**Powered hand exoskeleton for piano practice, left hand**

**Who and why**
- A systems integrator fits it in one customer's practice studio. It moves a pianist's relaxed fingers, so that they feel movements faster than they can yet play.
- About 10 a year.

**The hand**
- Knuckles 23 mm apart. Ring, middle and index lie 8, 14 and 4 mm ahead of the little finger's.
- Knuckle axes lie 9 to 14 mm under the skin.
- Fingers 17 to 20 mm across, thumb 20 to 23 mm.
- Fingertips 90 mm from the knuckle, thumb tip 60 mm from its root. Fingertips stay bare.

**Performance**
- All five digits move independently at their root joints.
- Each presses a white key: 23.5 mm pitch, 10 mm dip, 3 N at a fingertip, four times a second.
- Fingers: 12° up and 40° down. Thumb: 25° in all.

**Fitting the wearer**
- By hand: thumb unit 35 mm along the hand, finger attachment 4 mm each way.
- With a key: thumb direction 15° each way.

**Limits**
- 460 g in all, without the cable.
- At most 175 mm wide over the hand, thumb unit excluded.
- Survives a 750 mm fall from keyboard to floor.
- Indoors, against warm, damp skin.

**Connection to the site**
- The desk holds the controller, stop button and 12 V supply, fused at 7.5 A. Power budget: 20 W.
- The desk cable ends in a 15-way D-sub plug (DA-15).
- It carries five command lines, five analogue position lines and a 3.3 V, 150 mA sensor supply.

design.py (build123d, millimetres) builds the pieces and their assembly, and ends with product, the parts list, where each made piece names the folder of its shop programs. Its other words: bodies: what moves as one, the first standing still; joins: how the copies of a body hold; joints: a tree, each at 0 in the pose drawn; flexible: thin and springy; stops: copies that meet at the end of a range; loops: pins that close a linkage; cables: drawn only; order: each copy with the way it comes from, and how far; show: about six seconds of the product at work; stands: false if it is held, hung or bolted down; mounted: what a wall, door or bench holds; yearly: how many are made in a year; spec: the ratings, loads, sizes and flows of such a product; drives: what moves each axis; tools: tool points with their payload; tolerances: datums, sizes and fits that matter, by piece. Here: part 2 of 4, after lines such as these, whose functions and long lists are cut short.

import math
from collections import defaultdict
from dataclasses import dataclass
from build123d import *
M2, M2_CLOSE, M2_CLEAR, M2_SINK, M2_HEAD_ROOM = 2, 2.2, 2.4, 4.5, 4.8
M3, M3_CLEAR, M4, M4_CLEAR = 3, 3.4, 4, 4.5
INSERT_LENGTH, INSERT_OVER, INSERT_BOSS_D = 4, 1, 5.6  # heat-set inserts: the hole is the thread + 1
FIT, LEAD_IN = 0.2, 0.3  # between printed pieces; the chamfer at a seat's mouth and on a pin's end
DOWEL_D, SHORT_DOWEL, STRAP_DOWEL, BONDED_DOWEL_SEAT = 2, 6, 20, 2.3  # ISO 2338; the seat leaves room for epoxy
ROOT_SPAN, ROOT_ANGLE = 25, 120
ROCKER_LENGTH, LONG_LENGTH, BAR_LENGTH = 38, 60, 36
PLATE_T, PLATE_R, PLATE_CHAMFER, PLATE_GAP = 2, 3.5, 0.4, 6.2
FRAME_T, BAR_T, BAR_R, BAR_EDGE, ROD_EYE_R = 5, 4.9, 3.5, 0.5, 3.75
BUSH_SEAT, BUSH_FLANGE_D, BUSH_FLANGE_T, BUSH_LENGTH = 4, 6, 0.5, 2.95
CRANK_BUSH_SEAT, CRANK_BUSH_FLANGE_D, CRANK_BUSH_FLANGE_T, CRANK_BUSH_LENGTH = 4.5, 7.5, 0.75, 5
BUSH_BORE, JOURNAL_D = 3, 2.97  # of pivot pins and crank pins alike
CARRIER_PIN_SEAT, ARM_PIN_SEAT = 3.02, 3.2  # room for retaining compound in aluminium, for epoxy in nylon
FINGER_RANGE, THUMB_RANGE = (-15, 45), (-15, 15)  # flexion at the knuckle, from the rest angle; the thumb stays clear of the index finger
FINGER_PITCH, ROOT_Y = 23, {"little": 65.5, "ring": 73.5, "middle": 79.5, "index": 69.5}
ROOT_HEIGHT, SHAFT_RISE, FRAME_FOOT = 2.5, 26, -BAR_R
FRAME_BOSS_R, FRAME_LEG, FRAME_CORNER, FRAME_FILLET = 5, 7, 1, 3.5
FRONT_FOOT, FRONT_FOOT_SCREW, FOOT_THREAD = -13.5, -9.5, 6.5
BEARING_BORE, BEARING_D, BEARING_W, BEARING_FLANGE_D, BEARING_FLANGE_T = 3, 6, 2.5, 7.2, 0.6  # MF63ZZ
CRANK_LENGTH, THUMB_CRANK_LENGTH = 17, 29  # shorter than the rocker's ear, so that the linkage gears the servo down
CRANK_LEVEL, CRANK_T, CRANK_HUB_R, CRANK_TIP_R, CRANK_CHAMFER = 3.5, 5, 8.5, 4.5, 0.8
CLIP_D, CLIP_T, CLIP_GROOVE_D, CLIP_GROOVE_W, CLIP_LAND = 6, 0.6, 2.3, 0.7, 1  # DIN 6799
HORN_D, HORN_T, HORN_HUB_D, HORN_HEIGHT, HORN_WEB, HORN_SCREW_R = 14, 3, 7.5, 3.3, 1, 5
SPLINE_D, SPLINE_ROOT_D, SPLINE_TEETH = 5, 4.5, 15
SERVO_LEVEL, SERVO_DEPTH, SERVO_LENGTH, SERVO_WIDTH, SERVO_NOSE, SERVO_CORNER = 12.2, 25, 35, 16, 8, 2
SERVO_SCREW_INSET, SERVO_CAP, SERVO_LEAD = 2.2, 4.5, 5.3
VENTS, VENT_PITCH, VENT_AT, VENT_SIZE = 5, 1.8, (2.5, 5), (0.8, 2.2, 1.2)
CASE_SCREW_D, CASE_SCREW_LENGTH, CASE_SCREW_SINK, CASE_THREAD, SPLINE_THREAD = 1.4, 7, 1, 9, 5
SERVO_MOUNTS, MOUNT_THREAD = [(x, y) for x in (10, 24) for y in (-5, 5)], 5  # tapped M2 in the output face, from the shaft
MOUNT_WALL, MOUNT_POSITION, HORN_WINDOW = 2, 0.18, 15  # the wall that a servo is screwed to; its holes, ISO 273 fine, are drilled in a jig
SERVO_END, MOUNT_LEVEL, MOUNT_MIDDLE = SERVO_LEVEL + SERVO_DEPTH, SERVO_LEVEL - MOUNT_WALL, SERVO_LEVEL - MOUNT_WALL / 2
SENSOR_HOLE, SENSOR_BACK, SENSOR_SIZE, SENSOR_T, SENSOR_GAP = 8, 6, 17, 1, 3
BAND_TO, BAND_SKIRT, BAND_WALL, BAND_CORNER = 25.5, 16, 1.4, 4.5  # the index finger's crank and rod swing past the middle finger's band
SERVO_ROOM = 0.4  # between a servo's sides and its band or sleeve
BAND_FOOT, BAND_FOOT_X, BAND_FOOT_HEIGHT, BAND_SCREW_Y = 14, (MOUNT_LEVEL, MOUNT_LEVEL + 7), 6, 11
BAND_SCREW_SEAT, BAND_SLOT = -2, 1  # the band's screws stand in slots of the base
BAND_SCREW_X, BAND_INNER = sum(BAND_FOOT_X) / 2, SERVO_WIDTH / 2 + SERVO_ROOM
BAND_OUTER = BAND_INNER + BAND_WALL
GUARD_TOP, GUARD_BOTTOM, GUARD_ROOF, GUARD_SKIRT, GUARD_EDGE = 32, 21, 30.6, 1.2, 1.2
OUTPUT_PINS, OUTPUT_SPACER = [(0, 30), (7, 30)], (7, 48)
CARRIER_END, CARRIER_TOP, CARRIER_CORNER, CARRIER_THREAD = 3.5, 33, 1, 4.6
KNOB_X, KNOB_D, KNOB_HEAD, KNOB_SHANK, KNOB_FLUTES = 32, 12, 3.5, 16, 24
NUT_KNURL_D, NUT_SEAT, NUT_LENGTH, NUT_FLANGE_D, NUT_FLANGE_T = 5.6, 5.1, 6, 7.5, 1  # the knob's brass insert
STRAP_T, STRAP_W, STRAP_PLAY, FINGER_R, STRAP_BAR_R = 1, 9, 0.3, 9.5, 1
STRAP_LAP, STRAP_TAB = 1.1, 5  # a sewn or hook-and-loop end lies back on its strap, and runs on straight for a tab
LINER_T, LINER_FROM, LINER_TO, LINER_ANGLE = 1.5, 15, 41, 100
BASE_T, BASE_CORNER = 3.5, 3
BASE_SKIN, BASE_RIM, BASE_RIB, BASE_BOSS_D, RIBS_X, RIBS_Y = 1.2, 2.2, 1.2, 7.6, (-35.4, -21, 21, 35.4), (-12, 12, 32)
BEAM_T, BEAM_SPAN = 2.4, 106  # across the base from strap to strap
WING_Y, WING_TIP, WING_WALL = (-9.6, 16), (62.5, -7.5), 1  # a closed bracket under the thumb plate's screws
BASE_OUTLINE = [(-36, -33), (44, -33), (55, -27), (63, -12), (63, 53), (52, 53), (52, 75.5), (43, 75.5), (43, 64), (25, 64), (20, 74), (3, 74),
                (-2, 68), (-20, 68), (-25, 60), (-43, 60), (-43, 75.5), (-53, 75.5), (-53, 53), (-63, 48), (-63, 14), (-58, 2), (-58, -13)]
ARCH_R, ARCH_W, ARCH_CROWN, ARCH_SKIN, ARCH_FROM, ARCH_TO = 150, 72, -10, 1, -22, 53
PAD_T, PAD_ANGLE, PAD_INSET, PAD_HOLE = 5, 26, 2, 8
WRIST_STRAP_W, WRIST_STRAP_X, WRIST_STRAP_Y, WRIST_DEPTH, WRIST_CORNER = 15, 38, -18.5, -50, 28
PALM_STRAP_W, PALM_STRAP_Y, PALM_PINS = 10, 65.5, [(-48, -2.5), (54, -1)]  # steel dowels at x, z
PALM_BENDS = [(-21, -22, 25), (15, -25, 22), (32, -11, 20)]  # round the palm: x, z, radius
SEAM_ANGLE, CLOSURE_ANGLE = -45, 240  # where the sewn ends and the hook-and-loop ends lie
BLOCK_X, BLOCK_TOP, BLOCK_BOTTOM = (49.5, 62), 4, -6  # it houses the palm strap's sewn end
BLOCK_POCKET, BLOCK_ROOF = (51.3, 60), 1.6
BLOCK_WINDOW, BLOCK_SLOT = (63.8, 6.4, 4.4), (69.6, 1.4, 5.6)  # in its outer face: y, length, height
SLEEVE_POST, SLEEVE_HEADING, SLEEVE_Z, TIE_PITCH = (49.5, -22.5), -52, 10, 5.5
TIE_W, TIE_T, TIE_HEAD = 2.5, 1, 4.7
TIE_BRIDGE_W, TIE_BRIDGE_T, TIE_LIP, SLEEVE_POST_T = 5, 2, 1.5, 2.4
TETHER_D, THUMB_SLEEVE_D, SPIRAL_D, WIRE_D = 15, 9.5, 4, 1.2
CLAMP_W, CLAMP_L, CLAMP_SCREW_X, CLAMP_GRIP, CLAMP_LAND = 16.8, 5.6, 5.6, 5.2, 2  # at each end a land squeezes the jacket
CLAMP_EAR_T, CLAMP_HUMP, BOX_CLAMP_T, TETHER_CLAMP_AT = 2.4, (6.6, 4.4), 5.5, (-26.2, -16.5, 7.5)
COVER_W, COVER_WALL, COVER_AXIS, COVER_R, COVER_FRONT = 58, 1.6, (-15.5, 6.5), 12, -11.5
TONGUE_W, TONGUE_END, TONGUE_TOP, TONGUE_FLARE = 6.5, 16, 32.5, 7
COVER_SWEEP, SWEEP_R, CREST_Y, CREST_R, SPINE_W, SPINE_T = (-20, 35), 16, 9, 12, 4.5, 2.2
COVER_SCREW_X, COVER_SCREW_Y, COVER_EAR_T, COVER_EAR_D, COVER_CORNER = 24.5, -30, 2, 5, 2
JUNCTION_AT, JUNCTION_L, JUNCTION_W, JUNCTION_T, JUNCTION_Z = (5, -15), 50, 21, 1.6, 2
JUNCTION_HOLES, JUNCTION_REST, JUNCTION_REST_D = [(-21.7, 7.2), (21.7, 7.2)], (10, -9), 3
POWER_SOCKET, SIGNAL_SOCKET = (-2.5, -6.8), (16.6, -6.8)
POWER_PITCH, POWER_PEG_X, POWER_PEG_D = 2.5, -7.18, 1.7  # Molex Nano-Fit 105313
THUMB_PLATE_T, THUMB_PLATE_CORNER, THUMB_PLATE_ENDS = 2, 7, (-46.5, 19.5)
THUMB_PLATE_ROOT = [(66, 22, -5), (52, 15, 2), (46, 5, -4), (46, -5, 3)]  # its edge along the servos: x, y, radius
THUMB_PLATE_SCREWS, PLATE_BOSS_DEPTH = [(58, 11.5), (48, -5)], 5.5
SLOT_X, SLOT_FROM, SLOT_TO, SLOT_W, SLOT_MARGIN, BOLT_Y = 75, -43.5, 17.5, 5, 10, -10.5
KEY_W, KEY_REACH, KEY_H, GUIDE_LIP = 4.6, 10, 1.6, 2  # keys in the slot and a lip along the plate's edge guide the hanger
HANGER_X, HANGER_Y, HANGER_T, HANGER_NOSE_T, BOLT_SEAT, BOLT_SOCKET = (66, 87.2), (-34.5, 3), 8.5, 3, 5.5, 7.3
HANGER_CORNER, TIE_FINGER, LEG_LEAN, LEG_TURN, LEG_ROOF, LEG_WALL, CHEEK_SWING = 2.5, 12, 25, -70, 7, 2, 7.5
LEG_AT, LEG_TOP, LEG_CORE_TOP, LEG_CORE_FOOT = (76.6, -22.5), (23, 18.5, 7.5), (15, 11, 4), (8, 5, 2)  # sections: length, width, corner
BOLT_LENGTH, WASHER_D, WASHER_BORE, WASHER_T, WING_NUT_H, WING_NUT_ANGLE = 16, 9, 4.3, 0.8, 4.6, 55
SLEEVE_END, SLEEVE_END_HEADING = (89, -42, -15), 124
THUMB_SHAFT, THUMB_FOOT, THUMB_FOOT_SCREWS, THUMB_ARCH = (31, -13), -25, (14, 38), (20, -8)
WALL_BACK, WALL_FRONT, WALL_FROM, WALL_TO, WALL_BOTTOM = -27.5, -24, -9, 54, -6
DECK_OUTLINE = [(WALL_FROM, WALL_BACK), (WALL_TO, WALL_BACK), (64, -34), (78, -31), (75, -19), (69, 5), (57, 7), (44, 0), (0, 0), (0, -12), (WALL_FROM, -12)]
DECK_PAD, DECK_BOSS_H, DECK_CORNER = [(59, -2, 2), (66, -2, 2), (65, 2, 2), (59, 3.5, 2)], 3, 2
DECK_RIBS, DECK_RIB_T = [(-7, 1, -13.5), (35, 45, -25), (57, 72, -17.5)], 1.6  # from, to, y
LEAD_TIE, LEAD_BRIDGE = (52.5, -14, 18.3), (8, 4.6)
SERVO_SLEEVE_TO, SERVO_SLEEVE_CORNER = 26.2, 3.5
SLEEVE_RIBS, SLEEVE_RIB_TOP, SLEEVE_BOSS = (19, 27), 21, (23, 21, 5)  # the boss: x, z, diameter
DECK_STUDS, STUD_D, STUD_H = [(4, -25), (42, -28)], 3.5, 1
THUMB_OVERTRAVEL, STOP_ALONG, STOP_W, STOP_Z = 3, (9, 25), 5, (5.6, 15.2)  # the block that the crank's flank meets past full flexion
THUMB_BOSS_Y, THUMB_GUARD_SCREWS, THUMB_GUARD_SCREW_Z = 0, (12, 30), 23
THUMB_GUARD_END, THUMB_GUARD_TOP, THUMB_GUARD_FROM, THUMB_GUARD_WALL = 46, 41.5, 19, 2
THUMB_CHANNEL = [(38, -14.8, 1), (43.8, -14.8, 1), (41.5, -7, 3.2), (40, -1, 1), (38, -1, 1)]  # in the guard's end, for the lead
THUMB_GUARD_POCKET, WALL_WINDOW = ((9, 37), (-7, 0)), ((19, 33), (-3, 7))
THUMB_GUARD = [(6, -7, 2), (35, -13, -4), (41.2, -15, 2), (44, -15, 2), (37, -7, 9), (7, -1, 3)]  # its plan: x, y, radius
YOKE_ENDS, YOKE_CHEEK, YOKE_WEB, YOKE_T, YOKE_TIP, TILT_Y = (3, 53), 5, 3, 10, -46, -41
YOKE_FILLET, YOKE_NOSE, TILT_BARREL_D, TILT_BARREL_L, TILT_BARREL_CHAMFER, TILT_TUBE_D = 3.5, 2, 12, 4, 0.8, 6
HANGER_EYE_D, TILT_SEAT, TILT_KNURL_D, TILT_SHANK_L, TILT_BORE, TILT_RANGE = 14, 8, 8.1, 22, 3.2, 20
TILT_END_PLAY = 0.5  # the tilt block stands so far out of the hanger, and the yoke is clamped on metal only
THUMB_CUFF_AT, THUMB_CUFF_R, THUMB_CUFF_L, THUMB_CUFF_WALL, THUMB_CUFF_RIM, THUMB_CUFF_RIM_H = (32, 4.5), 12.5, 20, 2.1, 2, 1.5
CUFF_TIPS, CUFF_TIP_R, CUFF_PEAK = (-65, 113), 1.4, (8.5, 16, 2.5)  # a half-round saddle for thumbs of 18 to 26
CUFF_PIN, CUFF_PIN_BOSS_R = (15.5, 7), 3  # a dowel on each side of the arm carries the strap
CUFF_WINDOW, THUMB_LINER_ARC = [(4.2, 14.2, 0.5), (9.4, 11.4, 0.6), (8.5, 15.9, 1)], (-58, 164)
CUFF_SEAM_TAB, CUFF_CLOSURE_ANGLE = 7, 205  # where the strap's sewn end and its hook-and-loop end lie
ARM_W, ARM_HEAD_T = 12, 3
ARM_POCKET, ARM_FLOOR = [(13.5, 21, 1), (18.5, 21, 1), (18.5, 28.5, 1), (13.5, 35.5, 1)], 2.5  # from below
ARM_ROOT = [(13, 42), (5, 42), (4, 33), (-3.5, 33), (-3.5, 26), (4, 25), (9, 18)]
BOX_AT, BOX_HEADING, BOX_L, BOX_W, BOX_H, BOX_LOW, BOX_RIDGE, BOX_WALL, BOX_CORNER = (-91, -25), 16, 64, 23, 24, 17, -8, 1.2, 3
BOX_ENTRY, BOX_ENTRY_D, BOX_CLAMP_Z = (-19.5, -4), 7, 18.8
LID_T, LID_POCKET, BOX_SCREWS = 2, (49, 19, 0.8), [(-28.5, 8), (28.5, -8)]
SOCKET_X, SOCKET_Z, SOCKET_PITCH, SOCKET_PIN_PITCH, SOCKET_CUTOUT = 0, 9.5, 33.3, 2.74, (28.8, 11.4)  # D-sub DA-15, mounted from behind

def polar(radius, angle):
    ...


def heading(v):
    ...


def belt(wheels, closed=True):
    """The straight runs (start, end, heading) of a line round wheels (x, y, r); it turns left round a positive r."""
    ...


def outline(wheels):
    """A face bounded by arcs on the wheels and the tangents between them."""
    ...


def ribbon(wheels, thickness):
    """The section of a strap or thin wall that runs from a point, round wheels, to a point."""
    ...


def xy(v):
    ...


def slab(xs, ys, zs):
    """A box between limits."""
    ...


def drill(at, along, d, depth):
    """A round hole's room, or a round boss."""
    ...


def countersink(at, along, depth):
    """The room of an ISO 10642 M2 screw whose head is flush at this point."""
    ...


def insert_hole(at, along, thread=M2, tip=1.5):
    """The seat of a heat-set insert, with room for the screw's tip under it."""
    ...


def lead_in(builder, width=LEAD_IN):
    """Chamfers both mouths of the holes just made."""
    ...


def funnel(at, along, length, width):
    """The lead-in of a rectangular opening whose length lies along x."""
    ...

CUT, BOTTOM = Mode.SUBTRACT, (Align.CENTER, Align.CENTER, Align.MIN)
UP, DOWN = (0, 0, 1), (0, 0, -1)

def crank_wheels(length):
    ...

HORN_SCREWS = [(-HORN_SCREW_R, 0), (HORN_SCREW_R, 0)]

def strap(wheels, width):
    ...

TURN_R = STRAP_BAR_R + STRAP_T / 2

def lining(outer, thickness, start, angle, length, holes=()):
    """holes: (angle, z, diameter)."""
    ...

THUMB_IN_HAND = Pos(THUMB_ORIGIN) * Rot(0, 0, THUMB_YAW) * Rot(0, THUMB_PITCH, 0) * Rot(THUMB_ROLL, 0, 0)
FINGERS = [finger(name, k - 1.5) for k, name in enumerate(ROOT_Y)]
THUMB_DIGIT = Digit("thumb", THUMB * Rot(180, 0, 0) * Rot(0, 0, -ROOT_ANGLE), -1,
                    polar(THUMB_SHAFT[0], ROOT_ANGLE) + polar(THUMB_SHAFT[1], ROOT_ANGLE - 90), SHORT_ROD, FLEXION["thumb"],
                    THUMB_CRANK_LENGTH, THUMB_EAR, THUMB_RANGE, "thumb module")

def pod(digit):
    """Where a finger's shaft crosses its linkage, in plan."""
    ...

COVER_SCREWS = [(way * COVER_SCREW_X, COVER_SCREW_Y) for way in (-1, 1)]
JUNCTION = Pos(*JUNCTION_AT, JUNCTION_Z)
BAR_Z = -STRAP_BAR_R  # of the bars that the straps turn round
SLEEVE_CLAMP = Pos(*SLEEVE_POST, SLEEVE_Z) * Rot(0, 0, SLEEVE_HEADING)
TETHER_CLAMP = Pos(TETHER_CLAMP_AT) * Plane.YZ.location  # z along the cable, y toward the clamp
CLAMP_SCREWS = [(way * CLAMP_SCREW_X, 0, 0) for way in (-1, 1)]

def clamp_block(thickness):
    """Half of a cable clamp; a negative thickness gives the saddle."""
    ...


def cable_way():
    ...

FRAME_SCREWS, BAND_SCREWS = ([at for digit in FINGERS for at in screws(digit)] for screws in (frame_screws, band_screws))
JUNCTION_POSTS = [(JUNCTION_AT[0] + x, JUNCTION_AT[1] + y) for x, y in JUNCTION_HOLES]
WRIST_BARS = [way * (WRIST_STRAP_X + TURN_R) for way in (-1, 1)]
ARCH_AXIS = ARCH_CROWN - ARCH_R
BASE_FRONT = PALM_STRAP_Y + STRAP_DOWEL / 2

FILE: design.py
def make_base():
    deep, long, half_groove, window = 20, 200, FRAME_T / 2 + FIT, TURN_R + 0.8
    feet = [(pod(digit)[0], *ends) for digit in FINGERS for ends in (
        (pod(digit)[1] - FRAME_LEG / 2 - FIT, pod(digit)[1] + FRAME_LEG / 2 + FIT), (ROOT_Y[digit.name] + FRONT_FOOT - FIT, ROOT_Y[digit.name]))]
    with BuildPart() as base:
        with BuildSketch(Plane.XY.offset(-BASE_T)) as plan:
            Polygon(*BASE_OUTLINE, align=None)
            fillet(plan.vertices(), BASE_CORNER)
        extrude(amount=BASE_T)
        chamfer(base.faces().sort_by(Axis.Z)[-1].edges(), BAR_EDGE)

        with BuildSketch(Plane.XY.offset(-BASE_SKIN), mode=Mode.PRIVATE) as pockets:  # between the ribs of the underside
            add(plan.sketch_local)
            offset(amount=-BASE_RIM)
            with Locations(*[(x, 0) for x in RIBS_X]):
                Rectangle(BASE_RIB, long, mode=CUT)
            with Locations(*[(0, y) for y in RIBS_Y]):
                Rectangle(long, BASE_RIB, mode=CUT)
            with Locations(*[(pod(digit)[0] + digit.side * BAND_SCREW_X, pod(digit)[1]) for digit in FINGERS]):
                Rectangle(2 * BASE_RIB, 4 * BAND_SCREW_Y, mode=CUT)
            with Locations(*BAND_SCREWS, *JUNCTION_POSTS, *COVER_SCREWS):
                Circle(BASE_BOSS_D / 2, mode=CUT)
            for x, start, end in feet:
                with Locations((x, (start + end) / 2)):
                    Rectangle(2 * (half_groove + BASE_RIB), end - start + 2 * BASE_RIB, mode=CUT)
            with Locations(*[(x, WRIST_STRAP_Y) for x in WRIST_BARS]):
                Rectangle(2 * (window + BASE_RIM), WRIST_STRAP_W + 2 * BASE_RIM, mode=CUT)
            with Locations((0, ARCH_TO - BEAM_T)):  # solid ahead of the beam
                Rectangle(long, long, align=(Align.CENTER, Align.MIN), mode=CUT)
        extrude([face for face in pockets.sketch.faces() if face.area > 60 and face.edges().sort_by(SortBy.LENGTH)[-1].length > 8], BASE_T, dir=DOWN, mode=CUT)

        with BuildSketch(Plane.XZ.offset(-ARCH_FROM)):  # a closed skin on ribs carries the pad; the powder leaves at the rear
            with Locations((0, ARCH_AXIS)):
                Circle(ARCH_R + ARCH_SKIN)
            with Locations((0, -BASE_T)):
                Rectangle(ARCH_W, deep, align=(Align.CENTER, Align.MAX), mode=Mode.INTERSECT)
            with Locations(*[(x, -BASE_T) for x in RIBS_X]):
                Rectangle(BASE_RIB, deep, align=(Align.CENTER, Align.MAX))
            with Locations((0, ARCH_AXIS)):
                Circle(ARCH_R, mode=CUT)
        extrude(amount=ARCH_FROM - ARCH_TO)
        with BuildSketch(Plane.XZ.offset(-ARCH_TO)):  # the beam that takes the fingers' push out to the palm strap
            side = [(ARCH_W / 2, ARCH_AXIS + math.sqrt(ARCH_R ** 2 - (ARCH_W / 2) ** 2)), (BEAM_SPAN / 2, BLOCK_BOTTOM), (BEAM_SPAN / 2, -BASE_T)]
            Polygon(*side, *[(-x, z) for x, z in reversed(side)], align=None)
            with Locations((0, ARCH_AXIS)):
                Circle(ARCH_R, mode=CUT)
        extrude(amount=BEAM_T)
        with BuildPart():  # the bracket under the thumb plate; its sides run on into the arch as far as the second rib
            root, heel_at = Vector(RIBS_X[-2], ARCH_CROWN), Vector(side[0][0], side[0][1] + ARCH_SKIN / 2)
            for inset, mode in ((0, Mode.ADD), (WING_WALL, CUT)):
                with BuildSketch(Plane.XZ.offset(inset - WING_Y[1])):
                    Polygon((root.X, -BASE_SKIN), (root.X, root.Y - ARCH_SKIN - inset), (heel_at.X, heel_at.Y + inset),
                            (WING_TIP[0] - inset, WING_TIP[1] + inset), (WING_TIP[0] - inset, -BASE_SKIN), align=None)
                extrude(amount=WING_Y[1] - WING_Y[0] - 2 * inset, mode=mode)
        add(drill((RIBS_X[-2] + BASE_RIB, sum(WING_Y) / 2, WING_TIP[1]), (1, 0, 0), M2_HEAD_ROOM, RIBS_X[-1] - RIBS_X[-2]), mode=CUT)  # for its powder

        with BuildSketch(Plane.XY.offset(-BASE_T)):  # the ear for the palm strap's free end is as deep as the block
            add(plan.sketch_local)
            with Locations((PALM_PINS[0][0], ARCH_TO)):
                Rectangle(2 * (window + BASE_CORNER), long, align=(Align.CENTER, Align.MIN), mode=Mode.INTERSECT)
        extrude(amount=BLOCK_BOTTOM + BASE_T)
        with BuildPart() as block:
            add(slab(BLOCK_X, (ARCH_TO - BEAM_T, BASE_FRONT), (BLOCK_BOTTOM, BLOCK_TOP)))
            chamfer(block.faces().sort_by(Axis.Z)[-1].edges(), BAR_EDGE)
        room = (PALM_STRAP_Y - PALM_STRAP_W / 2 - STRAP_PLAY, PALM_STRAP_Y + PALM_STRAP_W / 2 + STRAP_PLAY)
        add([slab(BLOCK_POCKET, room, (BLOCK_BOTTOM, BLOCK_TOP - BLOCK_ROOF)), slab((PALM_PINS[0][0] - window, PALM_PINS[0][0] + window), room, (BLOCK_BOTTOM, 0)),
             *[drill((x, BASE_FRONT, z), (0, -1, 0), BONDED_DOWEL_SEAT, STRAP_DOWEL) for x, z in PALM_PINS]], mode=CUT)
        with BuildSketch(Plane.YZ.offset(BLOCK_POCKET[1])):
            for y, length, height in (BLOCK_WINDOW, BLOCK_SLOT):
                with Locations((y, PALM_PINS[1][1])):
                    SlotOverall(max(length, height), min(length, height), rotation=90 * (height > length))
        extrude(amount=BLOCK_X[1] - BLOCK_POCKET[1], mode=CUT)

        add([drill((*at, -BASE_SKIN), DOWN, d, PLATE_BOSS_DEPTH - BASE_SKIN)
             for d, spots in ((BASE_BOSS_D + 1, THUMB_PLATE_SCREWS), (INSERT_BOSS_D, COVER_SCREWS)) for at in spots])
        add([drill(at, UP, INSERT_BOSS_D, JUNCTION_Z) for at in JUNCTION_POSTS])
        add(JUNCTION * drill(JUNCTION_REST, DOWN, JUNCTION_REST_D, JUNCTION_Z))
        low = -THUMB_SLEEVE_D / 2
        add([SLEEVE_CLAMP * slab((-TIE_PITCH, TIE_PITCH), (-TIE_BRIDGE_W / 2, TIE_BRIDGE_W / 2), (low - TIE_BRIDGE_T, low)),  # the thumb sleeve's saddle
             SLEEVE_CLAMP * slab((-SLEEVE_POST_T / 2, SLEEVE_POST_T / 2), (-TIE_BRIDGE_W / 2, TIE_BRIDGE_W / 2), (-SLEEVE_Z, low))])
        add(TETHER_CLAMP * (clamp_block(-TETHER_CLAMP_AT[2]) - [cable_way(), *[insert_hole(at, (0, -1, 0)) for at in CLAMP_SCREWS]]))
        for x, start, end in feet:  # the frames' feet
            add([slab((x - half_groove, x + half_groove), (start, end), (ROOT_HEIGHT + FRAME_FOOT, 0)),
                 funnel((x, (start + end) / 2, 0), DOWN, 2 * half_groove, end - start)], mode=CUT)

        add([countersink((*at, -BASE_T), UP, BASE_T) + drill((*at, -BASE_T), DOWN, M2_HEAD_ROOM, deep) for at in FRAME_SCREWS], mode=CUT)
        for width, top in ((M2_CLEAR, 0), (M2_HEAD_ROOM, BAND_SCREW_SEAT)):
            with BuildSketch(Plane.XY.offset(top)):
                with Locations(*BAND_SCREWS):
                    SlotCenterToCenter(BAND_SLOT, width, rotation=90)
            extrude(amount=-deep, mode=CUT)
        add([insert_hole((*at, JUNCTION_Z), DOWN) for at in JUNCTION_POSTS] + [insert_hole(at, DOWN) for at in COVER_SCREWS], mode=CUT)
        add([insert_hole(at, DOWN, M3) for at in THUMB_PLATE_SCREWS], mode=CUT)
        room = WRIST_STRAP_W / 2 + STRAP_PLAY
        for x in WRIST_BARS:  # a window with a bar across it for each end of the wrist strap
            add(slab((x - window, x + window), (WRIST_STRAP_Y - room, WRIST_STRAP_Y + room), (-deep, 0)), mode=CUT)
            with BuildSketch(Plane.XZ.offset(-WRIST_STRAP_Y)):
                with Locations((x, -BASE_T / 2)):
                    SlotOverall(BASE_T - 0.1, 2 * STRAP_BAR_R - 0.1, rotation=90)
            extrude(amount=room + 0.5, both=True)
    return base.part


PAD_HOLES = [(math.degrees(math.acos(x / (ARCH_R - PAD_T / 2))), ARCH_TO - PAD_INSET - y, PAD_HOLE)  # for the driver
             for x, y in FRAME_SCREWS + BAND_SCREWS if abs(x) < ARCH_W / 2 and y < ARCH_TO]
HAND_PAD = (ARCH_R, PAD_T, 90 - PAD_ANGLE / 2, PAD_ANGLE, ARCH_TO - ARCH_FROM - 2 * PAD_INSET, PAD_HOLES)


def make_hand_pad():
    return lining(*HAND_PAD)


def lap(x, y, r, angle, tab=STRAP_TAB):
    """The end of a strap that lies back on its own bend, from its tab on; a negative tab runs on clockwise."""
    return [(*xy(Vector(x, y) + polar(r + STRAP_LAP, angle) + polar(tab, angle + 90)), 0), (x, y, -r - STRAP_LAP)]


WRIST_LOW = (WRIST_STRAP_X - WRIST_CORNER, WRIST_DEPTH + WRIST_CORNER)
WRIST_BENDS = [(way * WRIST_LOW[0], WRIST_LOW[1], WRIST_CORNER) for way in (-1, 1)]
WRIST_STRAP = [*lap(*WRIST_BENDS[0], CLOSURE_ANGLE), (-WRIST_STRAP_X - TURN_R, BAR_Z, -TURN_R), *WRIST_BENDS,
               (WRIST_STRAP_X + TURN_R, BAR_Z, -TURN_R), *lap(*WRIST_BENDS[-1], SEAM_ANGLE, -STRAP_TAB)[::-1]]
PALM_STRAP = [*lap(*PALM_BENDS[0], CLOSURE_ANGLE), (*PALM_PINS[0], -TURN_R), *PALM_BENDS,
              (*PALM_PINS[1], -TURN_R), *lap(*PALM_BENDS[-1], SEAM_ANGLE, -STRAP_TAB)[::-1]]


def make_wrist_strap():
    return strap(WRIST_STRAP, WRIST_STRAP_W)


def make_palm_strap():
    return strap(PALM_STRAP, PALM_STRAP_W)


def make_cable_cover():
    (y, z), middle = COVER_AXIS, COVER_R - COVER_WALL / 2
    crest = TONGUE_TOP - COVER_WALL / 2
    wheels = [(y - middle, 0, 0), (y, z, -middle), (*COVER_SWEEP, SWEEP_R), (CREST_Y, crest - CREST_R, -CREST_R), (TONGUE_END, crest, 0)]
    with BuildPart() as cover:
        extrude(Plane.YZ * ribbon(wheels, COVER_WALL), COVER_W / 2, both=True)
        with BuildSketch(Plane.YZ):  # a spine under the tongue
            add(ribbon([(a, b, r + COVER_WALL * 0.7) for a, b, r in wheels[:-1]] + [(TONGUE_END, crest - COVER_WALL * 0.7, 0)], SPINE_T))
            with Locations((y, z)):
                Rectangle(4 * COVER_R, 4 * COVER_R, align=Align.MIN, mode=Mode.INTERSECT)
        extrude(amount=SPINE_W / 2, both=True)
        with BuildSketch() as plan:
            with Locations((0, COVER_FRONT)):
                Rectangle(COVER_W, 2 * COVER_R, align=(Align.CENTER, Align.MAX))
                Rectangle(TONGUE_W, TONGUE_END - COVER_FRONT - 0.5, align=(Align.CENTER, Align.MIN))
            front = plan.vertices().filter_by_position(Axis.Y, COVER_FRONT - 1, COVER_FRONT + 1)
            fillet(front.filter_by_position(Axis.X, -TONGUE_W, TONGUE_W), TONGUE_FLARE)
            fillet([v for v in plan.vertices() if v.Y > COVER_FRONT - 1 and (abs(v.X) > COVER_W / 2 - 1 or v.Y > TONGUE_END - 1)], COVER_CORNER)
        extrude(amount=TONGUE_TOP + 1, mode=Mode.INTERSECT)
        for at in COVER_SCREWS:
            add([drill(at, UP, COVER_EAR_D, COVER_EAR_T), slab((at[0] - COVER_EAR_D / 2, at[0] + COVER_EAR_D / 2), (at[1], y - middle), (0, COVER_EAR_T))])
            add(drill(at, UP, M2_CLEAR, COVER_EAR_T), mode=CUT)
    return cover.part


def make_junction_board():
    with BuildPart() as board:
        with BuildSketch():
            RectangleRounded(JUNCTION_L, JUNCTION_W, 1)
            with Locations(*JUNCTION_HOLES):
                Circle(M2_CLOSE / 2, mode=CUT)
            with Locations((POWER_SOCKET[0] + POWER_PEG_X, POWER_SOCKET[1])), GridLocations(0, POWER_PITCH, 1, 2):
                Circle(POWER_PEG_D / 2, mode=CUT)
        extrude(amount=JUNCTION_T)
    return board.part


SENSOR_HOLES = [(SENSOR_HOLE, 0), (0, SENSOR_HOLE)]


def make_sensor_board():
    """The origin is under the middle of the angle sensor."""
    with BuildPart() as board:
        with BuildSketch():
            with Locations((-SENSOR_BACK, -SENSOR_BACK)):
                RectangleRounded(SENSOR_SIZE, SENSOR_SIZE, 2, align=Align.MIN)
            with Locations(*SENSOR_HOLES):
                Circle(M2_CLOSE / 2, mode=CUT)
        extrude(amount=SENSOR_T)
    return board.part


# ---------------------------------------------------------------- thumb slide and module

THUMB_PLATE_EDGE = SLOT_X + SLOT_MARGIN - THUMB_PLATE_CORNER
THUMB_PLATE = [(THUMB_PLATE_EDGE, y, THUMB_PLATE_CORNER) for y in THUMB_PLATE_ENDS] + THUMB_PLATE_ROOT
THUMB_SLOT = [(SLOT_X, y, SLOT_W / 2) for y in (SLOT_FROM, SLOT_TO)]


def make_thumb_plate():
    with BuildPart() as plate:
        extrude(outline(THUMB_PLATE), THUMB_PLATE_T)
        extrude(outline(THUMB_SLOT), THUMB_PLATE_T, mode=CUT)
        with Locations(*THUMB_PLATE_SCREWS):
            Hole(M3_CLEAR / 2)
    return plate.part


TILT_BLOCK_FROM = YOKE_ENDS[0] + YOKE_CHEEK
TILT_TUBE_L = YOKE_ENDS[1] - YOKE_CHEEK - TILT_BLOCK_FROM - TILT_SHANK_L - TILT_BARREL_L
TILT = Pos(TILT_BLOCK_FROM, TILT_Y) * Plane.YZ.location  # z along the tilt axis, x toward the yoke's web
TILT_SEAT_ENDS = (TILT_BLOCK_FROM + TILT_END_PLAY, TILT_BLOCK_FROM + TILT_SHANK_L)
HANGER_CLAMP = Pos(SLEEVE_END) * Rot(0, 0, SLEEVE_END_HEADING)


def leg(foot, top, height):
    """From a section through the tilt axis to a level one at this height."""
    places = (THUMB_IN_HAND * Pos(sum(TILT_SEAT_ENDS) / 2, TILT_Y) * Rot(LEG_LEAN, 0, 0), Pos(*LEG_AT, height) * Rot(0, 0, LEG_TURN))
    with BuildPart(mode=Mode.PRIVATE) as body:
        for place, section in zip(places, (foot, top)):
            with BuildSketch(Plane(place)):
                RectangleRounded(*section)
        loft(ruled=True)
    return body.part


def cheek_room(more=0):
    """For the yoke's front cheek, which meets the two upper faces at the ends of the tilt."""
    room = slab((-CHEEK_SWING - more, 2 * YOKE_T), (-YOKE_T, YOKE_T / 2 + more), (-YOKE_CHEEK - TILT_END_PLAY, TILT_END_PLAY + more))
    return [THUMB_IN_HAND * TILT * Rot(0, 0, way * TILT_RANGE) * room for way in (-1, 1)]


def make_thumb_hanger():
    """Slides under the thumb plate. Its hollow leg ends in an eye round the tilt block's whole shank; the powder leaves by that seat."""
    (start, end), tilt = TILT_SEAT_ENDS, THUMB_IN_HAND * TILT
    with BuildPart() as hanger:
        add(slab(HANGER_X, HANGER_Y, (-HANGER_T, 0)))
        add(slab((SLOT_X + SLOT_MARGIN + FIT, HANGER_X[1]), HANGER_Y, (0, GUIDE_LIP)))
        fillet(hanger.edges().filter_by(Axis.Z).group_by(Axis.X)[0], HANGER_CORNER)
        with BuildSketch(Plane.YZ.offset(HANGER_X[0])):
            Polygon((BOLT_Y + BOLT_SEAT, -HANGER_T), (HANGER_Y[1], -HANGER_T), (HANGER_Y[1], -HANGER_NOSE_T), align=None)
        extrude(amount=HANGER_X[1] - HANGER_X[0], mode=CUT)
        add([leg((end - start - 1, HANGER_EYE_D - 1, HANGER_CORNER), LEG_TOP, -HANGER_T),
             tilt * drill((0, 0, TILT_END_PLAY), UP, HANGER_EYE_D, end - start)])
        add(cheek_room(), mode=CUT)
        low = -THUMB_SLEEVE_D / 2
        # the finger that the sleeve is tied to, with a lip on each side of the tie
        across, lip = (-TIE_BRIDGE_W / 2, TIE_BRIDGE_W / 2), TIE_W / 2 + FIT
        add(HANGER_CLAMP * slab((-lip - TIE_LIP, TIE_FINGER), across, (low - TIE_BRIDGE_T, low)))
        add([HANGER_CLAMP * slab((side * lip, side * (lip + TIE_LIP)), across, (low - TIE_BRIDGE_T - TIE_LIP, low)) for side in (-1, 1)])
        walls = [*cheek_room(LEG_WALL), drill((SLOT_X, BOLT_Y, 0), DOWN, BOLT_SOCKET + 2 * LEG_WALL, BOLT_LENGTH + BOLT_SEAT)]
        add([leg(LEG_CORE_FOOT, LEG_CORE_TOP, -LEG_ROOF) - walls, tilt * drill((0, 0, TILT_END_PLAY), UP, TILT_SEAT, end - start)], mode=CUT)
        mouth = (tilt * Pos(0, 0, TILT_SHANK_L)).position
        chamfer(min(hanger.edges().filter_by(GeomType.CIRCLE), key=lambda e: (e.arc_center - mouth).length + e.radius), LEAD_IN)
        with BuildSketch():  # keys that run in the slot
            with Locations((SLOT_X, BOLT_Y)):
                SlotCenterToCenter(2 * KEY_REACH + SLOT_W - KEY_W, KEY_W, rotation=90)
                Rectangle(SLOT_W, M4_CLEAR + 0.5, mode=CUT)
        extrude(amount=KEY_H)
        with BuildSketch(Plane.XY.offset(-BOLT_SEAT)):  # the bolt's head is bonded in, and can't turn
            with Locations((SLOT_X, BOLT_Y)):
                RegularPolygon(BOLT_SOCKET / 2, 6, major_radius=False)
        extrude(amount=-BOLT_LENGTH, mode=CUT)
        with BuildSketch(Plane.XY.offset(WASHER_T - BOLT_SEAT)):  # a washer, slid in from the side, spreads its pull over the nylon
            with Locations(((HANGER_X[0] + SLOT_X) / 2, BOLT_Y)):
                SlotCenterToCenter(SLOT_X - HANGER_X[0], WASHER_D + 2 * FIT)
        extrude(amount=-WASHER_T - FIT, mode=CUT)
        add(drill((SLOT_X, BOLT_Y, 0), DOWN, M4_CLEAR, HANGER_T), mode=CUT)
    return hanger.part


def make_tilt_block():
    """A knurled shank that is pressed into the hanger up to its barrel, and a tube; the yoke's cheeks are drawn onto its two ends."""
    with BuildPart() as block:
        with Locations((0, 0, TILT_SHANK_L)):
            Cylinder(TILT_BARREL_D / 2, TILT_BARREL_L, align=BOTTOM)
        chamfer(block.edges().sort_by(Axis.Z)[0], TILT_BARREL_CHAMFER)
        Cylinder(TILT_KNURL_D / 2, TILT_SHANK_L, align=BOTTOM)
        add(drill((0, 0, TILT_SHANK_L + TILT_BARREL_L), UP, TILT_TUBE_D, TILT_TUBE_L))
        ends = block.edges().group_by(Axis.Z)
        chamfer(ends[0] + ends[-1], LEAD_IN)
        Hole(TILT_BORE / 2)
    return block.part


YOKE_INSIDE = WALL_BACK - YOKE_WEB
YOKE_WHEELS = [(YOKE_ENDS[1] - 1, WALL_BACK - 1, 1), (YOKE_ENDS[0] + 1, WALL_BACK - 1, 1),
               (YOKE_ENDS[0] + YOKE_NOSE, YOKE_TIP + YOKE_NOSE, YOKE_NOSE), (TILT_BLOCK_FROM - 1, YOKE_TIP + 1, 1),
               (TILT_BLOCK_FROM + YOKE_FILLET, YOKE_INSIDE - YOKE_FILLET, -YOKE_FILLET),
               (YOKE_ENDS[1] - YOKE_CHEEK - YOKE_FILLET, YOKE_INSIDE - YOKE_FILLET, -YOKE_FILLET),
               (YOKE_ENDS[1] - YOKE_CHEEK + 1, YOKE_TIP + 1, 1), (YOKE_ENDS[1] - YOKE_NOSE, YOKE_TIP + YOKE_NOSE, YOKE_NOSE)]


def make_thumb_yoke():
    with BuildPart() as yoke:
        extrude(outline(YOKE_WHEELS), YOKE_T / 2, both=True)
        add([drill((YOKE_ENDS[0], TILT_Y, 0), (1, 0, 0), M3, YOKE_CHEEK), drill((YOKE_ENDS[1], TILT_Y, 0), (-1, 0, 0), M3_CLEAR, YOKE_CHEEK)], mode=CUT)
        add([drill((x, WALL_BACK, 0), (0, -1, 0), M2_CLEAR, YOKE_WEB + 1) for x in THUMB_FOOT_SCREWS], mode=CUT)
    return yoke.part


THUMB_SERVO_X = (THUMB_SHAFT[0] + SERVO_NOSE - SERVO_LENGTH, THUMB_SHAFT[0] + SERVO_NOSE)
LEAD_CLAMP = Pos(LEAD_TIE) * Rot(0, 0, 90)
THUMB_MOUNTS = [(THUMB_SHAFT[0] - x, THUMB_SHAFT[1] + y) for x, y in SERVO_MOUNTS]


def crank_flank():
    """Along the leading flank of the thumb's crank, from its hub, as it stands at the flexion stop; y points away from the crank."""
    at_tip, at_hub, _ = belt(crank_wheels(THUMB_CRANK_LENGTH))[1]
    angle = ROOT_ANGLE - THUMB_DIGIT.crank_angle(THUMB_RANGE[1] + THUMB_OVERTRAVEL)
    return Pos(THUMB_SHAFT) * Rot(0, 0, angle) * Pos(at_hub) * Rot(0, 0, heading(at_tip - at_hub))

def make_thumb_housing():
    """The servo is screwed to its deck, and the frame to its wall."""
    (x0, x1), y, top = THUMB_SERVO_X, THUMB_SHAFT[1], SERVO_LEVEL
    wall, (bridge_l, bridge_w) = SERVO_ROOM + BAND_WALL, LEAD_BRIDGE
    with BuildPart() as housing:
        with BuildSketch(Plane.XY.offset(MOUNT_LEVEL)) as deck:  # it roofs crank and rod
            Polygon(*DECK_OUTLINE, align=None)
            fillet([v for v in deck.vertices() if v.Y > WALL_BACK + 1], DECK_CORNER)
        extrude(amount=MOUNT_WALL)
        add(slab((WALL_FROM, WALL_TO), (WALL_BACK, WALL_FRONT), (WALL_BOTTOM, MOUNT_LEVEL)))
        with BuildSketch(Plane.XY.offset(MOUNT_LEVEL)):  # the rim of its tail
            Polygon(*DECK_OUTLINE[1:4], *[(a - 0.5, b + 2) for a, b in DECK_OUTLINE[3:0:-1]], align=None)
        extrude(amount=-DECK_BOSS_H)
        extrude(Plane.XY.offset(top) * outline(DECK_PAD), DECK_BOSS_H, dir=UP, taper=10)
        for *ends, across in DECK_RIBS:
            extrude(Plane.XY.offset(top) * outline([(x, across, DECK_RIB_T / 2) for x in ends]), DECK_BOSS_H, dir=UP)
        with BuildSketch(Plane.XY.offset(top)):  # the servo's sleeve
            with Locations((x0 - wall, y - BAND_OUTER)):
                RectangleRounded(SERVO_LENGTH + 2 * wall, THUMB_BOSS_Y - y + BAND_OUTER, SERVO_SLEEVE_CORNER, align=Align.MIN)
        extrude(amount=SERVO_SLEEVE_TO - top)
        add(crank_flank() * slab(STOP_ALONG, (0, STOP_W), STOP_Z))
        with BuildSketch(Plane.XZ.offset(BAND_WALL - THUMB_BOSS_Y)):  # its thick side is hollow round the guard's inserts
            with Locations(((x0 + x1) / 2, top)):
                Rectangle(SERVO_LENGTH - 2 * SERVO_CORNER, SERVO_SLEEVE_TO - top - BAND_WALL, align=(Align.CENTER, Align.MIN))
            with Locations(*[(x, THUMB_GUARD_SCREW_Z) for x in THUMB_GUARD_SCREWS]):
                Circle(BASE_BOSS_D / 2, mode=CUT)
        extrude(amount=BAND_INNER, mode=CUT)
        with BuildSketch(Plane.XY.offset(top)):
            with Locations(((x0 + x1) / 2, y)):
                RectangleRounded(SERVO_LENGTH + 2 * SERVO_ROOM, 2 * BAND_INNER, SERVO_CORNER)
        extrude(amount=SERVO_DEPTH, mode=CUT)
        chamfer(housing.faces().sort_by(Axis.Z)[-1].inner_wires()[0].edges(), LEAD_IN)
        with BuildSketch(*[Plane.YZ.offset(x) for x in SLEEVE_RIBS]):  # ribs between sleeve and wall
            Polygon((WALL_BACK, top), (y - BAND_OUTER, top), (y - BAND_OUTER, SLEEVE_RIB_TOP), align=None)
        extrude(amount=DECK_RIB_T / 2, both=True)
        studs = [((*at, MOUNT_LEVEL), UP, STUD_D, MOUNT_WALL + STUD_H) for at in DECK_STUDS]
        for at, out, d, height in [((SLEEVE_BOSS[0], y - BAND_OUTER, SLEEVE_BOSS[1]), (0, -1, 0), SLEEVE_BOSS[2], STUD_H), *studs]:
            with BuildPart() as stud:
                add(drill(at, out, d, height))
                fillet(stud.edges().sort_by(Axis(at, out))[-1], BAR_EDGE)
        under, floor, lip = -SPIRAL_D / 2 - TIE_BRIDGE_T, top - LEAD_TIE[2], TIE_W / 2 + FIT  # the bridge that the servo's lead is tied to
        bridge = slab((-bridge_l / 2, bridge_l / 2), (-bridge_w / 2, bridge_w / 2), (floor, -SPIRAL_D / 2))
        add(LEAD_CLAMP * (bridge - slab((-lip, lip), (-bridge_w, bridge_w), (floor, under))))
        add(slab((WALL_FROM, WALL_TO), (THUMB_FOOT, WALL_FRONT), (WALL_BOTTOM, FRAME_T / 2 + FIT)), mode=CUT)  # rebate for the frame's feet
        add([drill((*THUMB_SHAFT, MOUNT_LEVEL), UP, HORN_WINDOW, MOUNT_WALL), slab(WALL_WINDOW[0], (WALL_BACK, WALL_FRONT), WALL_WINDOW[1]),
             *[drill((*at, MOUNT_LEVEL), UP, M2_CLOSE, MOUNT_WALL) for at in THUMB_MOUNTS]], mode=CUT)
        add([drill((x, WALL_BACK, 0), (0, 1, 0), M2_CLEAR, THUMB_FOOT - WALL_BACK) for x in THUMB_FOOT_SCREWS], mode=CUT)
        add([insert_hole((x, THUMB_BOSS_Y, THUMB_GUARD_SCREW_Z), (0, -1, 0)) for x in THUMB_GUARD_SCREWS], mode=CUT)
    return housing.part


def make_thumb_guard():
    """Shields the thumb's servo, and roofs its lead."""
    x1, y, outer = THUMB_SERVO_X[1], THUMB_SHAFT[1], THUMB_BOSS_Y + THUMB_GUARD_WALL
    with BuildPart() as guard:
        extrude(Plane.XY.offset(THUMB_GUARD_FROM) * outline(THUMB_GUARD), THUMB_GUARD_TOP - THUMB_GUARD_FROM, dir=UP)
        fillet(guard.faces().sort_by(Axis.Z)[-1].edges(), GUARD_EDGE)
        add([slab((0, x1 + SERVO_ROOM + BAND_WALL + FIT), (y - BAND_OUTER, THUMB_BOSS_Y), (THUMB_GUARD_FROM, SERVO_SLEEVE_TO + FIT)),
             slab((0, x1 + SERVO_ROOM), (y - BAND_OUTER, THUMB_BOSS_Y), (THUMB_GUARD_FROM, SERVO_END + SERVO_ROOM)),
             slab(*THUMB_GUARD_POCKET, (SERVO_END, THUMB_GUARD_TOP - BAND_WALL))], mode=CUT)
        extrude(Plane.XY.offset(THUMB_GUARD_FROM) * outline(THUMB_CHANNEL), THUMB_GUARD_TOP - BAND_WALL - THUMB_GUARD_FROM, dir=UP, mode=CUT)
        add([drill((x, outer, THUMB_GUARD_SCREW_Z), (0, -1, 0), M2_CLEAR, THUMB_GUARD_WALL) for x in THUMB_GUARD_SCREWS], mode=CUT)
    return guard.part


THUMB_CUFF_FLAT = CUFF_PIN[0] + CUFF_PIN_BOSS_R
ARM_SEAT = THUMB_CUFF_AT[1] + THUMB_CUFF_FLAT
CUFF_SCREWS = [way * (THUMB_CUFF_L + STRAP_W + 2 * STRAP_PLAY) / 4 for way in (-1, 1)]


def make_thumb_arm():
    """Stands between the thumb's output plates in place of a cuff carrier."""
    x, root = THUMB_CUFF_AT[0], OUTPUT_PINS[1][0] + PLATE_R + 0.5
    start, end, head = x - THUMB_CUFF_L / 2 - 0.5, x + THUMB_CUFF_L / 2, ARM_SEAT + ARM_HEAD_T
    with BuildPart() as arm:
        with BuildSketch() as side:
            Polygon(*ARM_ROOT, (start, ARM_ROOT[-1][1]), (start, ARM_SEAT), (end, ARM_SEAT), (end, head), (start, head), (start, OUTPUT_PINS[1][1]), align=None)
            fillet([v for v in side.vertices() if v.X < start - 1], 1.5)
        extrude(amount=ARM_W / 2, both=True)
        add([slab((-2 * CARRIER_END, root), (0, LONG_LENGTH), (way * PLATE_GAP / 2, way * ARM_W)) for way in (-1, 1)], mode=CUT)
        extrude(Plane.XY.offset(ARM_FLOOR - ARM_W / 2) * outline(ARM_POCKET), ARM_W, dir=UP, mode=CUT)
        with Locations(*OUTPUT_PINS):
            Hole(ARM_PIN_SEAT / 2)
        lead_in(arm)
        add([drill((x + along, ARM_SEAT, 0), (0, 1, 0), M2_CLEAR, ARM_HEAD_T) for along in CUFF_SCREWS], mode=CUT)
    return arm.part


CUFF_PINS = [(CUFF_PIN[0], way * CUFF_PIN[1]) for way in (-1, 1)]
LOWER_TIP, UPPER_TIP = [(*xy(polar(THUMB_CUFF_R + THUMB_CUFF_WALL - CUFF_TIP_R + 0.1, angle)), CUFF_TIP_R) for angle in CUFF_TIPS]
CUFF_BED = [CUFF_PEAK, UPPER_TIP, LOWER_TIP, (0, 0, THUMB_CUFF_R + THUMB_CUFF_WALL)]


def grown(wheels, by):
    return [(x, y, r + by) for x, y, r in wheels]


def make_thumb_cuff():
    """z along the thumb, x toward the arm. The strap runs on its back, between two cheeks."""
    bosses = [(*at, CUFF_PIN_BOSS_R) for at in CUFF_PINS]
    with BuildPart() as cuff:
        extrude(outline(CUFF_BED), THUMB_CUFF_L / 2, both=True)
        for way in (-1, 1):
            end = Plane.XY.offset(way * THUMB_CUFF_L / 2)
            extrude(end * outline(CUFF_BED[:3] + bosses), THUMB_CUFF_L / 2 - STRAP_W / 2 - STRAP_PLAY, dir=(0, 0, -way))
            extrude(end * outline(grown(CUFF_BED[:3], THUMB_CUFF_RIM_H) + bosses), THUMB_CUFF_RIM, dir=(0, 0, -way))
        Hole(THUMB_CUFF_R)
        extrude(outline(CUFF_WINDOW), THUMB_CUFF_L, both=True, mode=CUT)
        with Locations(*CUFF_PINS):
            Hole(BONDED_DOWEL_SEAT / 2)
        add([insert_hole((THUMB_CUFF_FLAT, 0, z), (-1, 0, 0), tip=1) for z in CUFF_SCREWS], mode=CUT)
    return cuff.part


THUMB_LINER = (THUMB_CUFF_R, LINER_T, *THUMB_LINER_ARC, THUMB_CUFF_L - 2)
STRAP_BED, THUMB_LOOP = grown(CUFF_BED, STRAP_T / 2), THUMB_CUFF_R - LINER_T + STRAP_T / 2
# Its sewn loop takes the upper dowel; it goes over the cuff and round the thumb, turns back round the lower dowel, and closes on itself
THUMB_STRAP = [*lap(*STRAP_BED[0], belt(STRAP_BED)[0][2] - 90, CUFF_SEAM_TAB), (*CUFF_PINS[1], -TURN_R),
               *STRAP_BED[:2], (0, 0, THUMB_LOOP), *STRAP_BED[2:], (*CUFF_PINS[0], -TURN_R),
               (*LOWER_TIP[:2], -STRAP_BED[2][2] - STRAP_LAP), (0, 0, -THUMB_LOOP - STRAP_LAP),
               (*xy(polar(THUMB_LOOP + STRAP_LAP, CUFF_CLOSURE_ANGLE) + polar(STRAP_TAB, CUFF_CLOSURE_ANGLE - 90)), 0)]


def make_thumb_liner():
    return lining(*THUMB_LINER)


def make_thumb_strap():
    return strap(THUMB_STRAP, STRAP_W)


# ---------------------------------------------------------------- connector box

BOX = Pos(*BOX_AT, 0) * Rot(0, 0, BOX_HEADING)
BOX_CLAMP = Pos(*BOX_ENTRY, BOX_CLAMP_Z)
SOCKET_SCREWS = [SOCKET_X + way * SOCKET_PITCH / 2 for way in (-1, 1)]


def box_body(inset):
    half, top = BOX_L / 2 - inset, BOX_H - inset
    with BuildPart(mode=Mode.PRIVATE) as body:
        with BuildSketch(Plane.XZ) as side:
            Polygon((-half, LID_T), (half, LID_T), (half, BOX_LOW - inset), (BOX_RIDGE, top), (-half, top), align=None)
            fillet(side.vertices().group_by(Axis.Y)[-1].sort_by(Axis.X)[-1], 4 * BOX_CORNER)
        extrude(amount=BOX_W / 2 - inset, both=True)
        ridge = [e for e in body.edges() if e.length > BOX_W / 2 and abs(e.center().Y) < 1 and abs(e.center().X) < half - 1]
        fillet([e for e in body.edges() if e.center().Z > LID_T + 1 and e not in ridge], BOX_CORNER - inset)
    return body.part


def make_connector_box():
    with BuildPart() as box:
        add(box_body(0))
        add(box_body(BOX_WALL), mode=CUT)
        add(BOX_CLAMP * clamp_block(BOX_WALL / 2 - BOX_W / 2 - BOX_ENTRY[1]))
        add([drill((*at, LID_T), UP, INSERT_BOSS_D, 2 * INSERT_LENGTH) for at in BOX_SCREWS])
        with BuildSketch(Plane.XZ.offset(-BOX_W / 2)):  # the standard's cut-out, with room for the printer's error
            with Locations((SOCKET_X, SOCKET_Z)):
                RectangleRounded(*[size + 2 * FIT for size in SOCKET_CUTOUT], 2)
                SlotCenterToCenter(SOCKET_PITCH, M3_CLEAR)
        extrude(amount=BOX_WALL, mode=CUT)
        add([drill((*BOX_ENTRY, BOX_H), DOWN, BOX_ENTRY_D, BOX_H - BOX_CLAMP_Z - CLAMP_L / 2), BOX_CLAMP * cable_way()], mode=CUT)
        add([BOX_CLAMP * drill(at, (0, -1, 0), M2_CLEAR, BOX_W / 2) for at in CLAMP_SCREWS] + [insert_hole((*at, LID_T), UP) for at in BOX_SCREWS], mode=CUT)
    return box.part


def make_box_clamp():
    """Two screws from outside draw it onto the saddle in the box."""
    with BuildPart() as clamp:
        add(clamp_block(BOX_CLAMP_T))
        add([cable_way(), *[insert_hole(at, (0, 1, 0)) for at in CLAMP_SCREWS]], mode=CUT)
    return clamp.part


def make_connector_lid():
    with BuildPart() as lid:  # closes the box from below
        with BuildSketch():
            RectangleRounded(BOX_L, BOX_W, BOX_CORNER)
        extrude(amount=LID_T)
        chamfer(lid.faces().sort_by(Axis.Z)[0].edges(), BAR_EDGE)
        with Locations((0, 0, LID_T)):
            Box(*LID_POCKET, align=(Align.CENTER, Align.CENTER, Align.MAX), mode=CUT)
        add([countersink(at, UP, LID_T) for at in BOX_SCREWS], mode=CUT)
    return lid.part


# ---------------------------------------------------------------- bought parts

def make_servo_case():
    """z = 0 is the face with the output, which points to -z; the long end lies along +x."""
    middle = SERVO_LENGTH / 2 - SERVO_NOSE
    with BuildPart() as case:
        with BuildSketch():
            with Locations((middle, 0)):
                RectangleRounded(SERVO_LENGTH, SERVO_WIDTH, SERVO_CORNER)
        extrude(amount=SERVO_DEPTH)
        chamfer(case.faces().sort_by(Axis.Z)[-1].edges(), 0.6)
        for z in (SERVO_CAP + 2, SERVO_DEPTH - SERVO_CAP):  # seams of gear cover and floor
            with BuildSketch(Plane.XY.offset(z)):
                with Locations((middle, 0)):
                    Rectangle(SERVO_LENGTH + 1, SERVO_WIDTH + 1)
                    RectangleRounded(SERVO_LENGTH - 0.6, SERVO_WIDTH - 0.6, SERVO_CORNER, mode=CUT)
            extrude(amount=0.3, mode=CUT)
        Hole(SPLINE_D / 2 + 0.03, 5)
        with Locations(*[(x, y, SERVO_DEPTH) for x, y in SERVO_SCREWS]):
            CounterBoreHole(CASE_SCREW_D / 2, CASE_SCREW_D + 0.05, CASE_SCREW_SINK, CASE_THREAD)
        add([drill(at, UP, M2, MOUNT_THREAD) for at in SERVO_MOUNTS], mode=CUT)
        add(slab((-SERVO_NOSE, 1.5 - SERVO_NOSE), (-2, 2), (SERVO_DEPTH - 2, SERVO_DEPTH)), mode=CUT)
        add(drill((SERVO_LEAD, 0, SERVO_DEPTH), DOWN, 4, 1.5), mode=CUT)  # the lead's mouth
        with Locations((*VENT_AT, SERVO_DEPTH)), GridLocations(VENT_PITCH, 0, VENTS, 1):
            Box(*VENT_SIZE, mode=CUT)
    return case.part


SERVO_SCREWS = [(x, way * (SERVO_WIDTH / 2 - SERVO_SCREW_INSET))
                for x in (SERVO_SCREW_INSET - SERVO_NOSE, SERVO_LENGTH - SERVO_NOSE - SERVO_SCREW_INSET) for way in (-1, 1)]
SPLINE_LEVEL = CRANK_LEVEL + CRANK_T + HORN_WEB


def make_servo_screw():
    with BuildPart() as screw:
        Cylinder(1.35, 0.95, align=BOTTOM)
        add(drill((0, 0, 0), DOWN, CASE_SCREW_D, CASE_SCREW_LENGTH))
        with Locations((0, 0, 0.95)):
            Box(1.7, 0.4, 0.8, mode=CUT)
    return screw.part


def spline(play=0.0):
    with BuildSketch(mode=Mode.PRIVATE) as teeth:
        Polygon(*[xy(polar((SPLINE_ROOT_D if k % 2 else SPLINE_D) / 2 + play, 180 * k / SPLINE_TEETH)) for k in range(2 * SPLINE_TEETH)], align=None)
    return teeth.sketch


def make_servo_output():
    """z = 0 is the spline's end."""
    with BuildPart() as output:
        extrude(spline(), SERVO_LEVEL - SPLINE_LEVEL)
        add(drill((0, 0, SERVO_LEVEL - SPLINE_LEVEL), UP, SPLINE_D, 4.95))
        Hole(M2 / 2, SPLINE_THREAD)
    return output.part


def make_servo_horn():
    with BuildPart() as horn:
        Cylinder(HORN_D / 2, HORN_T, align=BOTTOM)
        Cylinder(HORN_HUB_D / 2, HORN_HEIGHT, align=BOTTOM)
        extrude(Plane.XY.offset(HORN_WEB) * spline(0.01), HORN_HEIGHT, mode=CUT)
        Hole(M2_CLOSE / 2, HORN_HEIGHT)
        with Locations(*HORN_SCREWS):
            Hole(M2 / 2, HORN_HEIGHT)
    return horn.part


def make_bearing_outer():
    """z = 0 is the underside of the flange."""
    with BuildPart() as ring:
        Cylinder(BEARING_FLANGE_D / 2, BEARING_FLANGE_T, align=BOTTOM)
        add(drill((0, 0, 0), DOWN, BEARING_D, BEARING_W - BEARING_FLANGE_T))
        Hole(2.15)
    return ring.part


def make_bearing_inner():
    with BuildPart() as ring:
        add(drill((0, 0, BEARING_FLANGE_T), DOWN, 4.24, BEARING_W))
        Hole(BEARING_BORE / 2)
    return ring.part


def flanged_bush(seat, length, flange_d, flange_t):
    """With the oversize that it is sold with, and its bore as reamed in its seat; z = 0 is the underside of the flange."""
    with BuildPart() as bush:
        Cylinder(flange_d / 2, flange_t, align=BOTTOM)
        add(drill((0, 0, 0), DOWN, seat + 0.08, length - flange_t))
        chamfer(bush.edges().sort_by(Axis.Z)[0], 0.2)
        Hole(BUSH_BORE / 2)
    return bush.part


def make_pivot_bush():
    return flanged_bush(BUSH_SEAT, BUSH_LENGTH, BUSH_FLANGE_D, BUSH_FLANGE_T)


def make_crank_bush():
    return flanged_bush(CRANK_BUSH_SEAT, CRANK_BUSH_LENGTH, CRANK_BUSH_FLANGE_D, CRANK_BUSH_FLANGE_T)


def make_clip():
    """Open toward +x."""
    with BuildPart() as clip:
        with BuildSketch():
            Circle(CLIP_D / 2)
            Circle(CLIP_GROOVE_D / 2, mode=CUT)
            Rectangle(CLIP_D, 0.85 * CLIP_GROOVE_D, align=(Align.MIN, Align.CENTER), mode=CUT)
        extrude(amount=CLIP_T)
    return clip.part


def dowel(d, length):
    with BuildPart() as pin:
        Cylinder(d / 2, length, align=BOTTOM)
        chamfer(pin.edges().filter_by(GeomType.CIRCLE), 0.2)
    return pin.part


def ring(outside, bore, start, end):
    with BuildPart() as tube:
        add(drill((0, 0, start), UP, outside, end - start))
        Hole(bore / 2)
    return tube.part


def make_insert(thread):
    return ring(thread + INSERT_OVER, thread, -INSERT_LENGTH, 0)


def make_knob_insert():
    with BuildPart() as nut:
        Cylinder(NUT_FLANGE_D / 2, NUT_FLANGE_T, align=BOTTOM)
        add(drill((0, 0, 0), DOWN, NUT_SEAT + 0.08, NUT_LENGTH))
        Hole(M3 / 2)
    return nut.part


def hex_nut(d, flats, height):
    with BuildPart() as nut:
        with BuildSketch():
            RegularPolygon(flats / 2, 6, major_radius=False)
            Circle(d / 2, mode=CUT)
        extrude(amount=height)
    return nut.part


def make_knob():
    with BuildPart() as knob:
        Cylinder(KNOB_D / 2, KNOB_HEAD, align=BOTTOM)
        chamfer(knob.edges().filter_by(GeomType.CIRCLE), 0.4)
        with PolarLocations(KNOB_D / 2, KNOB_FLUTES):
            Box(0.4, 0.4, 2 * KNOB_HEAD, rotation=(0, 0, 45), mode=CUT)
        add(drill((0, 0, 0), DOWN, M3, KNOB_SHANK))
    return knob.part


def headed_screw(d, length, head_d, head_h, edge, key=0.0):
    """A pan, button or cap screw; key is its hexagon socket, without which it has a cross recess."""
    with BuildPart() as screw:
        Cylinder(head_d / 2, head_h, align=BOTTOM)
        fillet(screw.edges().sort_by(Axis.Z)[-1], edge)
        add(drill((0, 0, 0), DOWN, d, length))
        with BuildSketch(Plane.XY.offset(head_h)):
            if key:
                RegularPolygon(key / 2, 6, major_radius=False)
            else:
                Rectangle(d, d / 4)
                Rectangle(d / 4, d)
        extrude(amount=-0.55 * head_h, mode=CUT)
    return screw.part


def make_pan_screw(length):
    return headed_screw(M2, length, 4, 1.6, 0.85)


def make_flat_screw(length):
    with BuildPart() as screw:
        add([Solid.make_cone(2.24, M2 / 2, 1.24, Plane((0, 0, 0), z_dir=DOWN)), drill((0, 0, 0), DOWN, M2, length)])
        with BuildSketch():
            RegularPolygon(0.65, 6, major_radius=False)
        extrude(amount=-0.85, mode=CUT)
    return screw.part


def make_slide_bolt():
    with BuildPart() as bolt:
        with BuildSketch():
            RegularPolygon(3.5, 6, major_radius=False)
        extrude(amount=2.8)
        add(drill((0, 0, 0), DOWN, M4, BOLT_LENGTH))
        chamfer(bolt.edges().sort_by(Axis.Z)[0], 0.45)
    return bolt.part


def make_wing_nut():
    with BuildPart() as nut:
        for way in (-1, 1):
            extrude(Plane.XZ * outline([(way * 2.3, 2.3, 1.65), (way * 6.85, 7.35, 3.15)]), 0.95, both=True)
        Cone(4, 3, WING_NUT_H, align=BOTTOM)
        Hole(M4 / 2, 20)
    return nut.part


def cable_tie(bundle, head_at, beside=0):
    """Drawn round a bundle along z and the bridge under it, or round a tube and the lead of this diameter under it."""
    corner = 0.3
    x, y = TIE_BRIDGE_W / 2, -bundle / 2 - TIE_BRIDGE_T + corner
    wheels = [(0, 0, bundle / 2), *([(0, -(bundle + beside) / 2, beside / 2)] if beside else [(-x, y, corner), (x, y, corner)])]
    with BuildPart() as tie:
        extrude(outline([(a, b, r + TIE_T) for a, b, r in wheels]), TIE_W / 2, both=True)
        with PolarLocations(bundle / 2 + 1.9, 1, head_at):
            Box(3.6, 5, TIE_HEAD)
        extrude(outline(wheels), TIE_W, both=True, mode=CUT)
    return tie.part
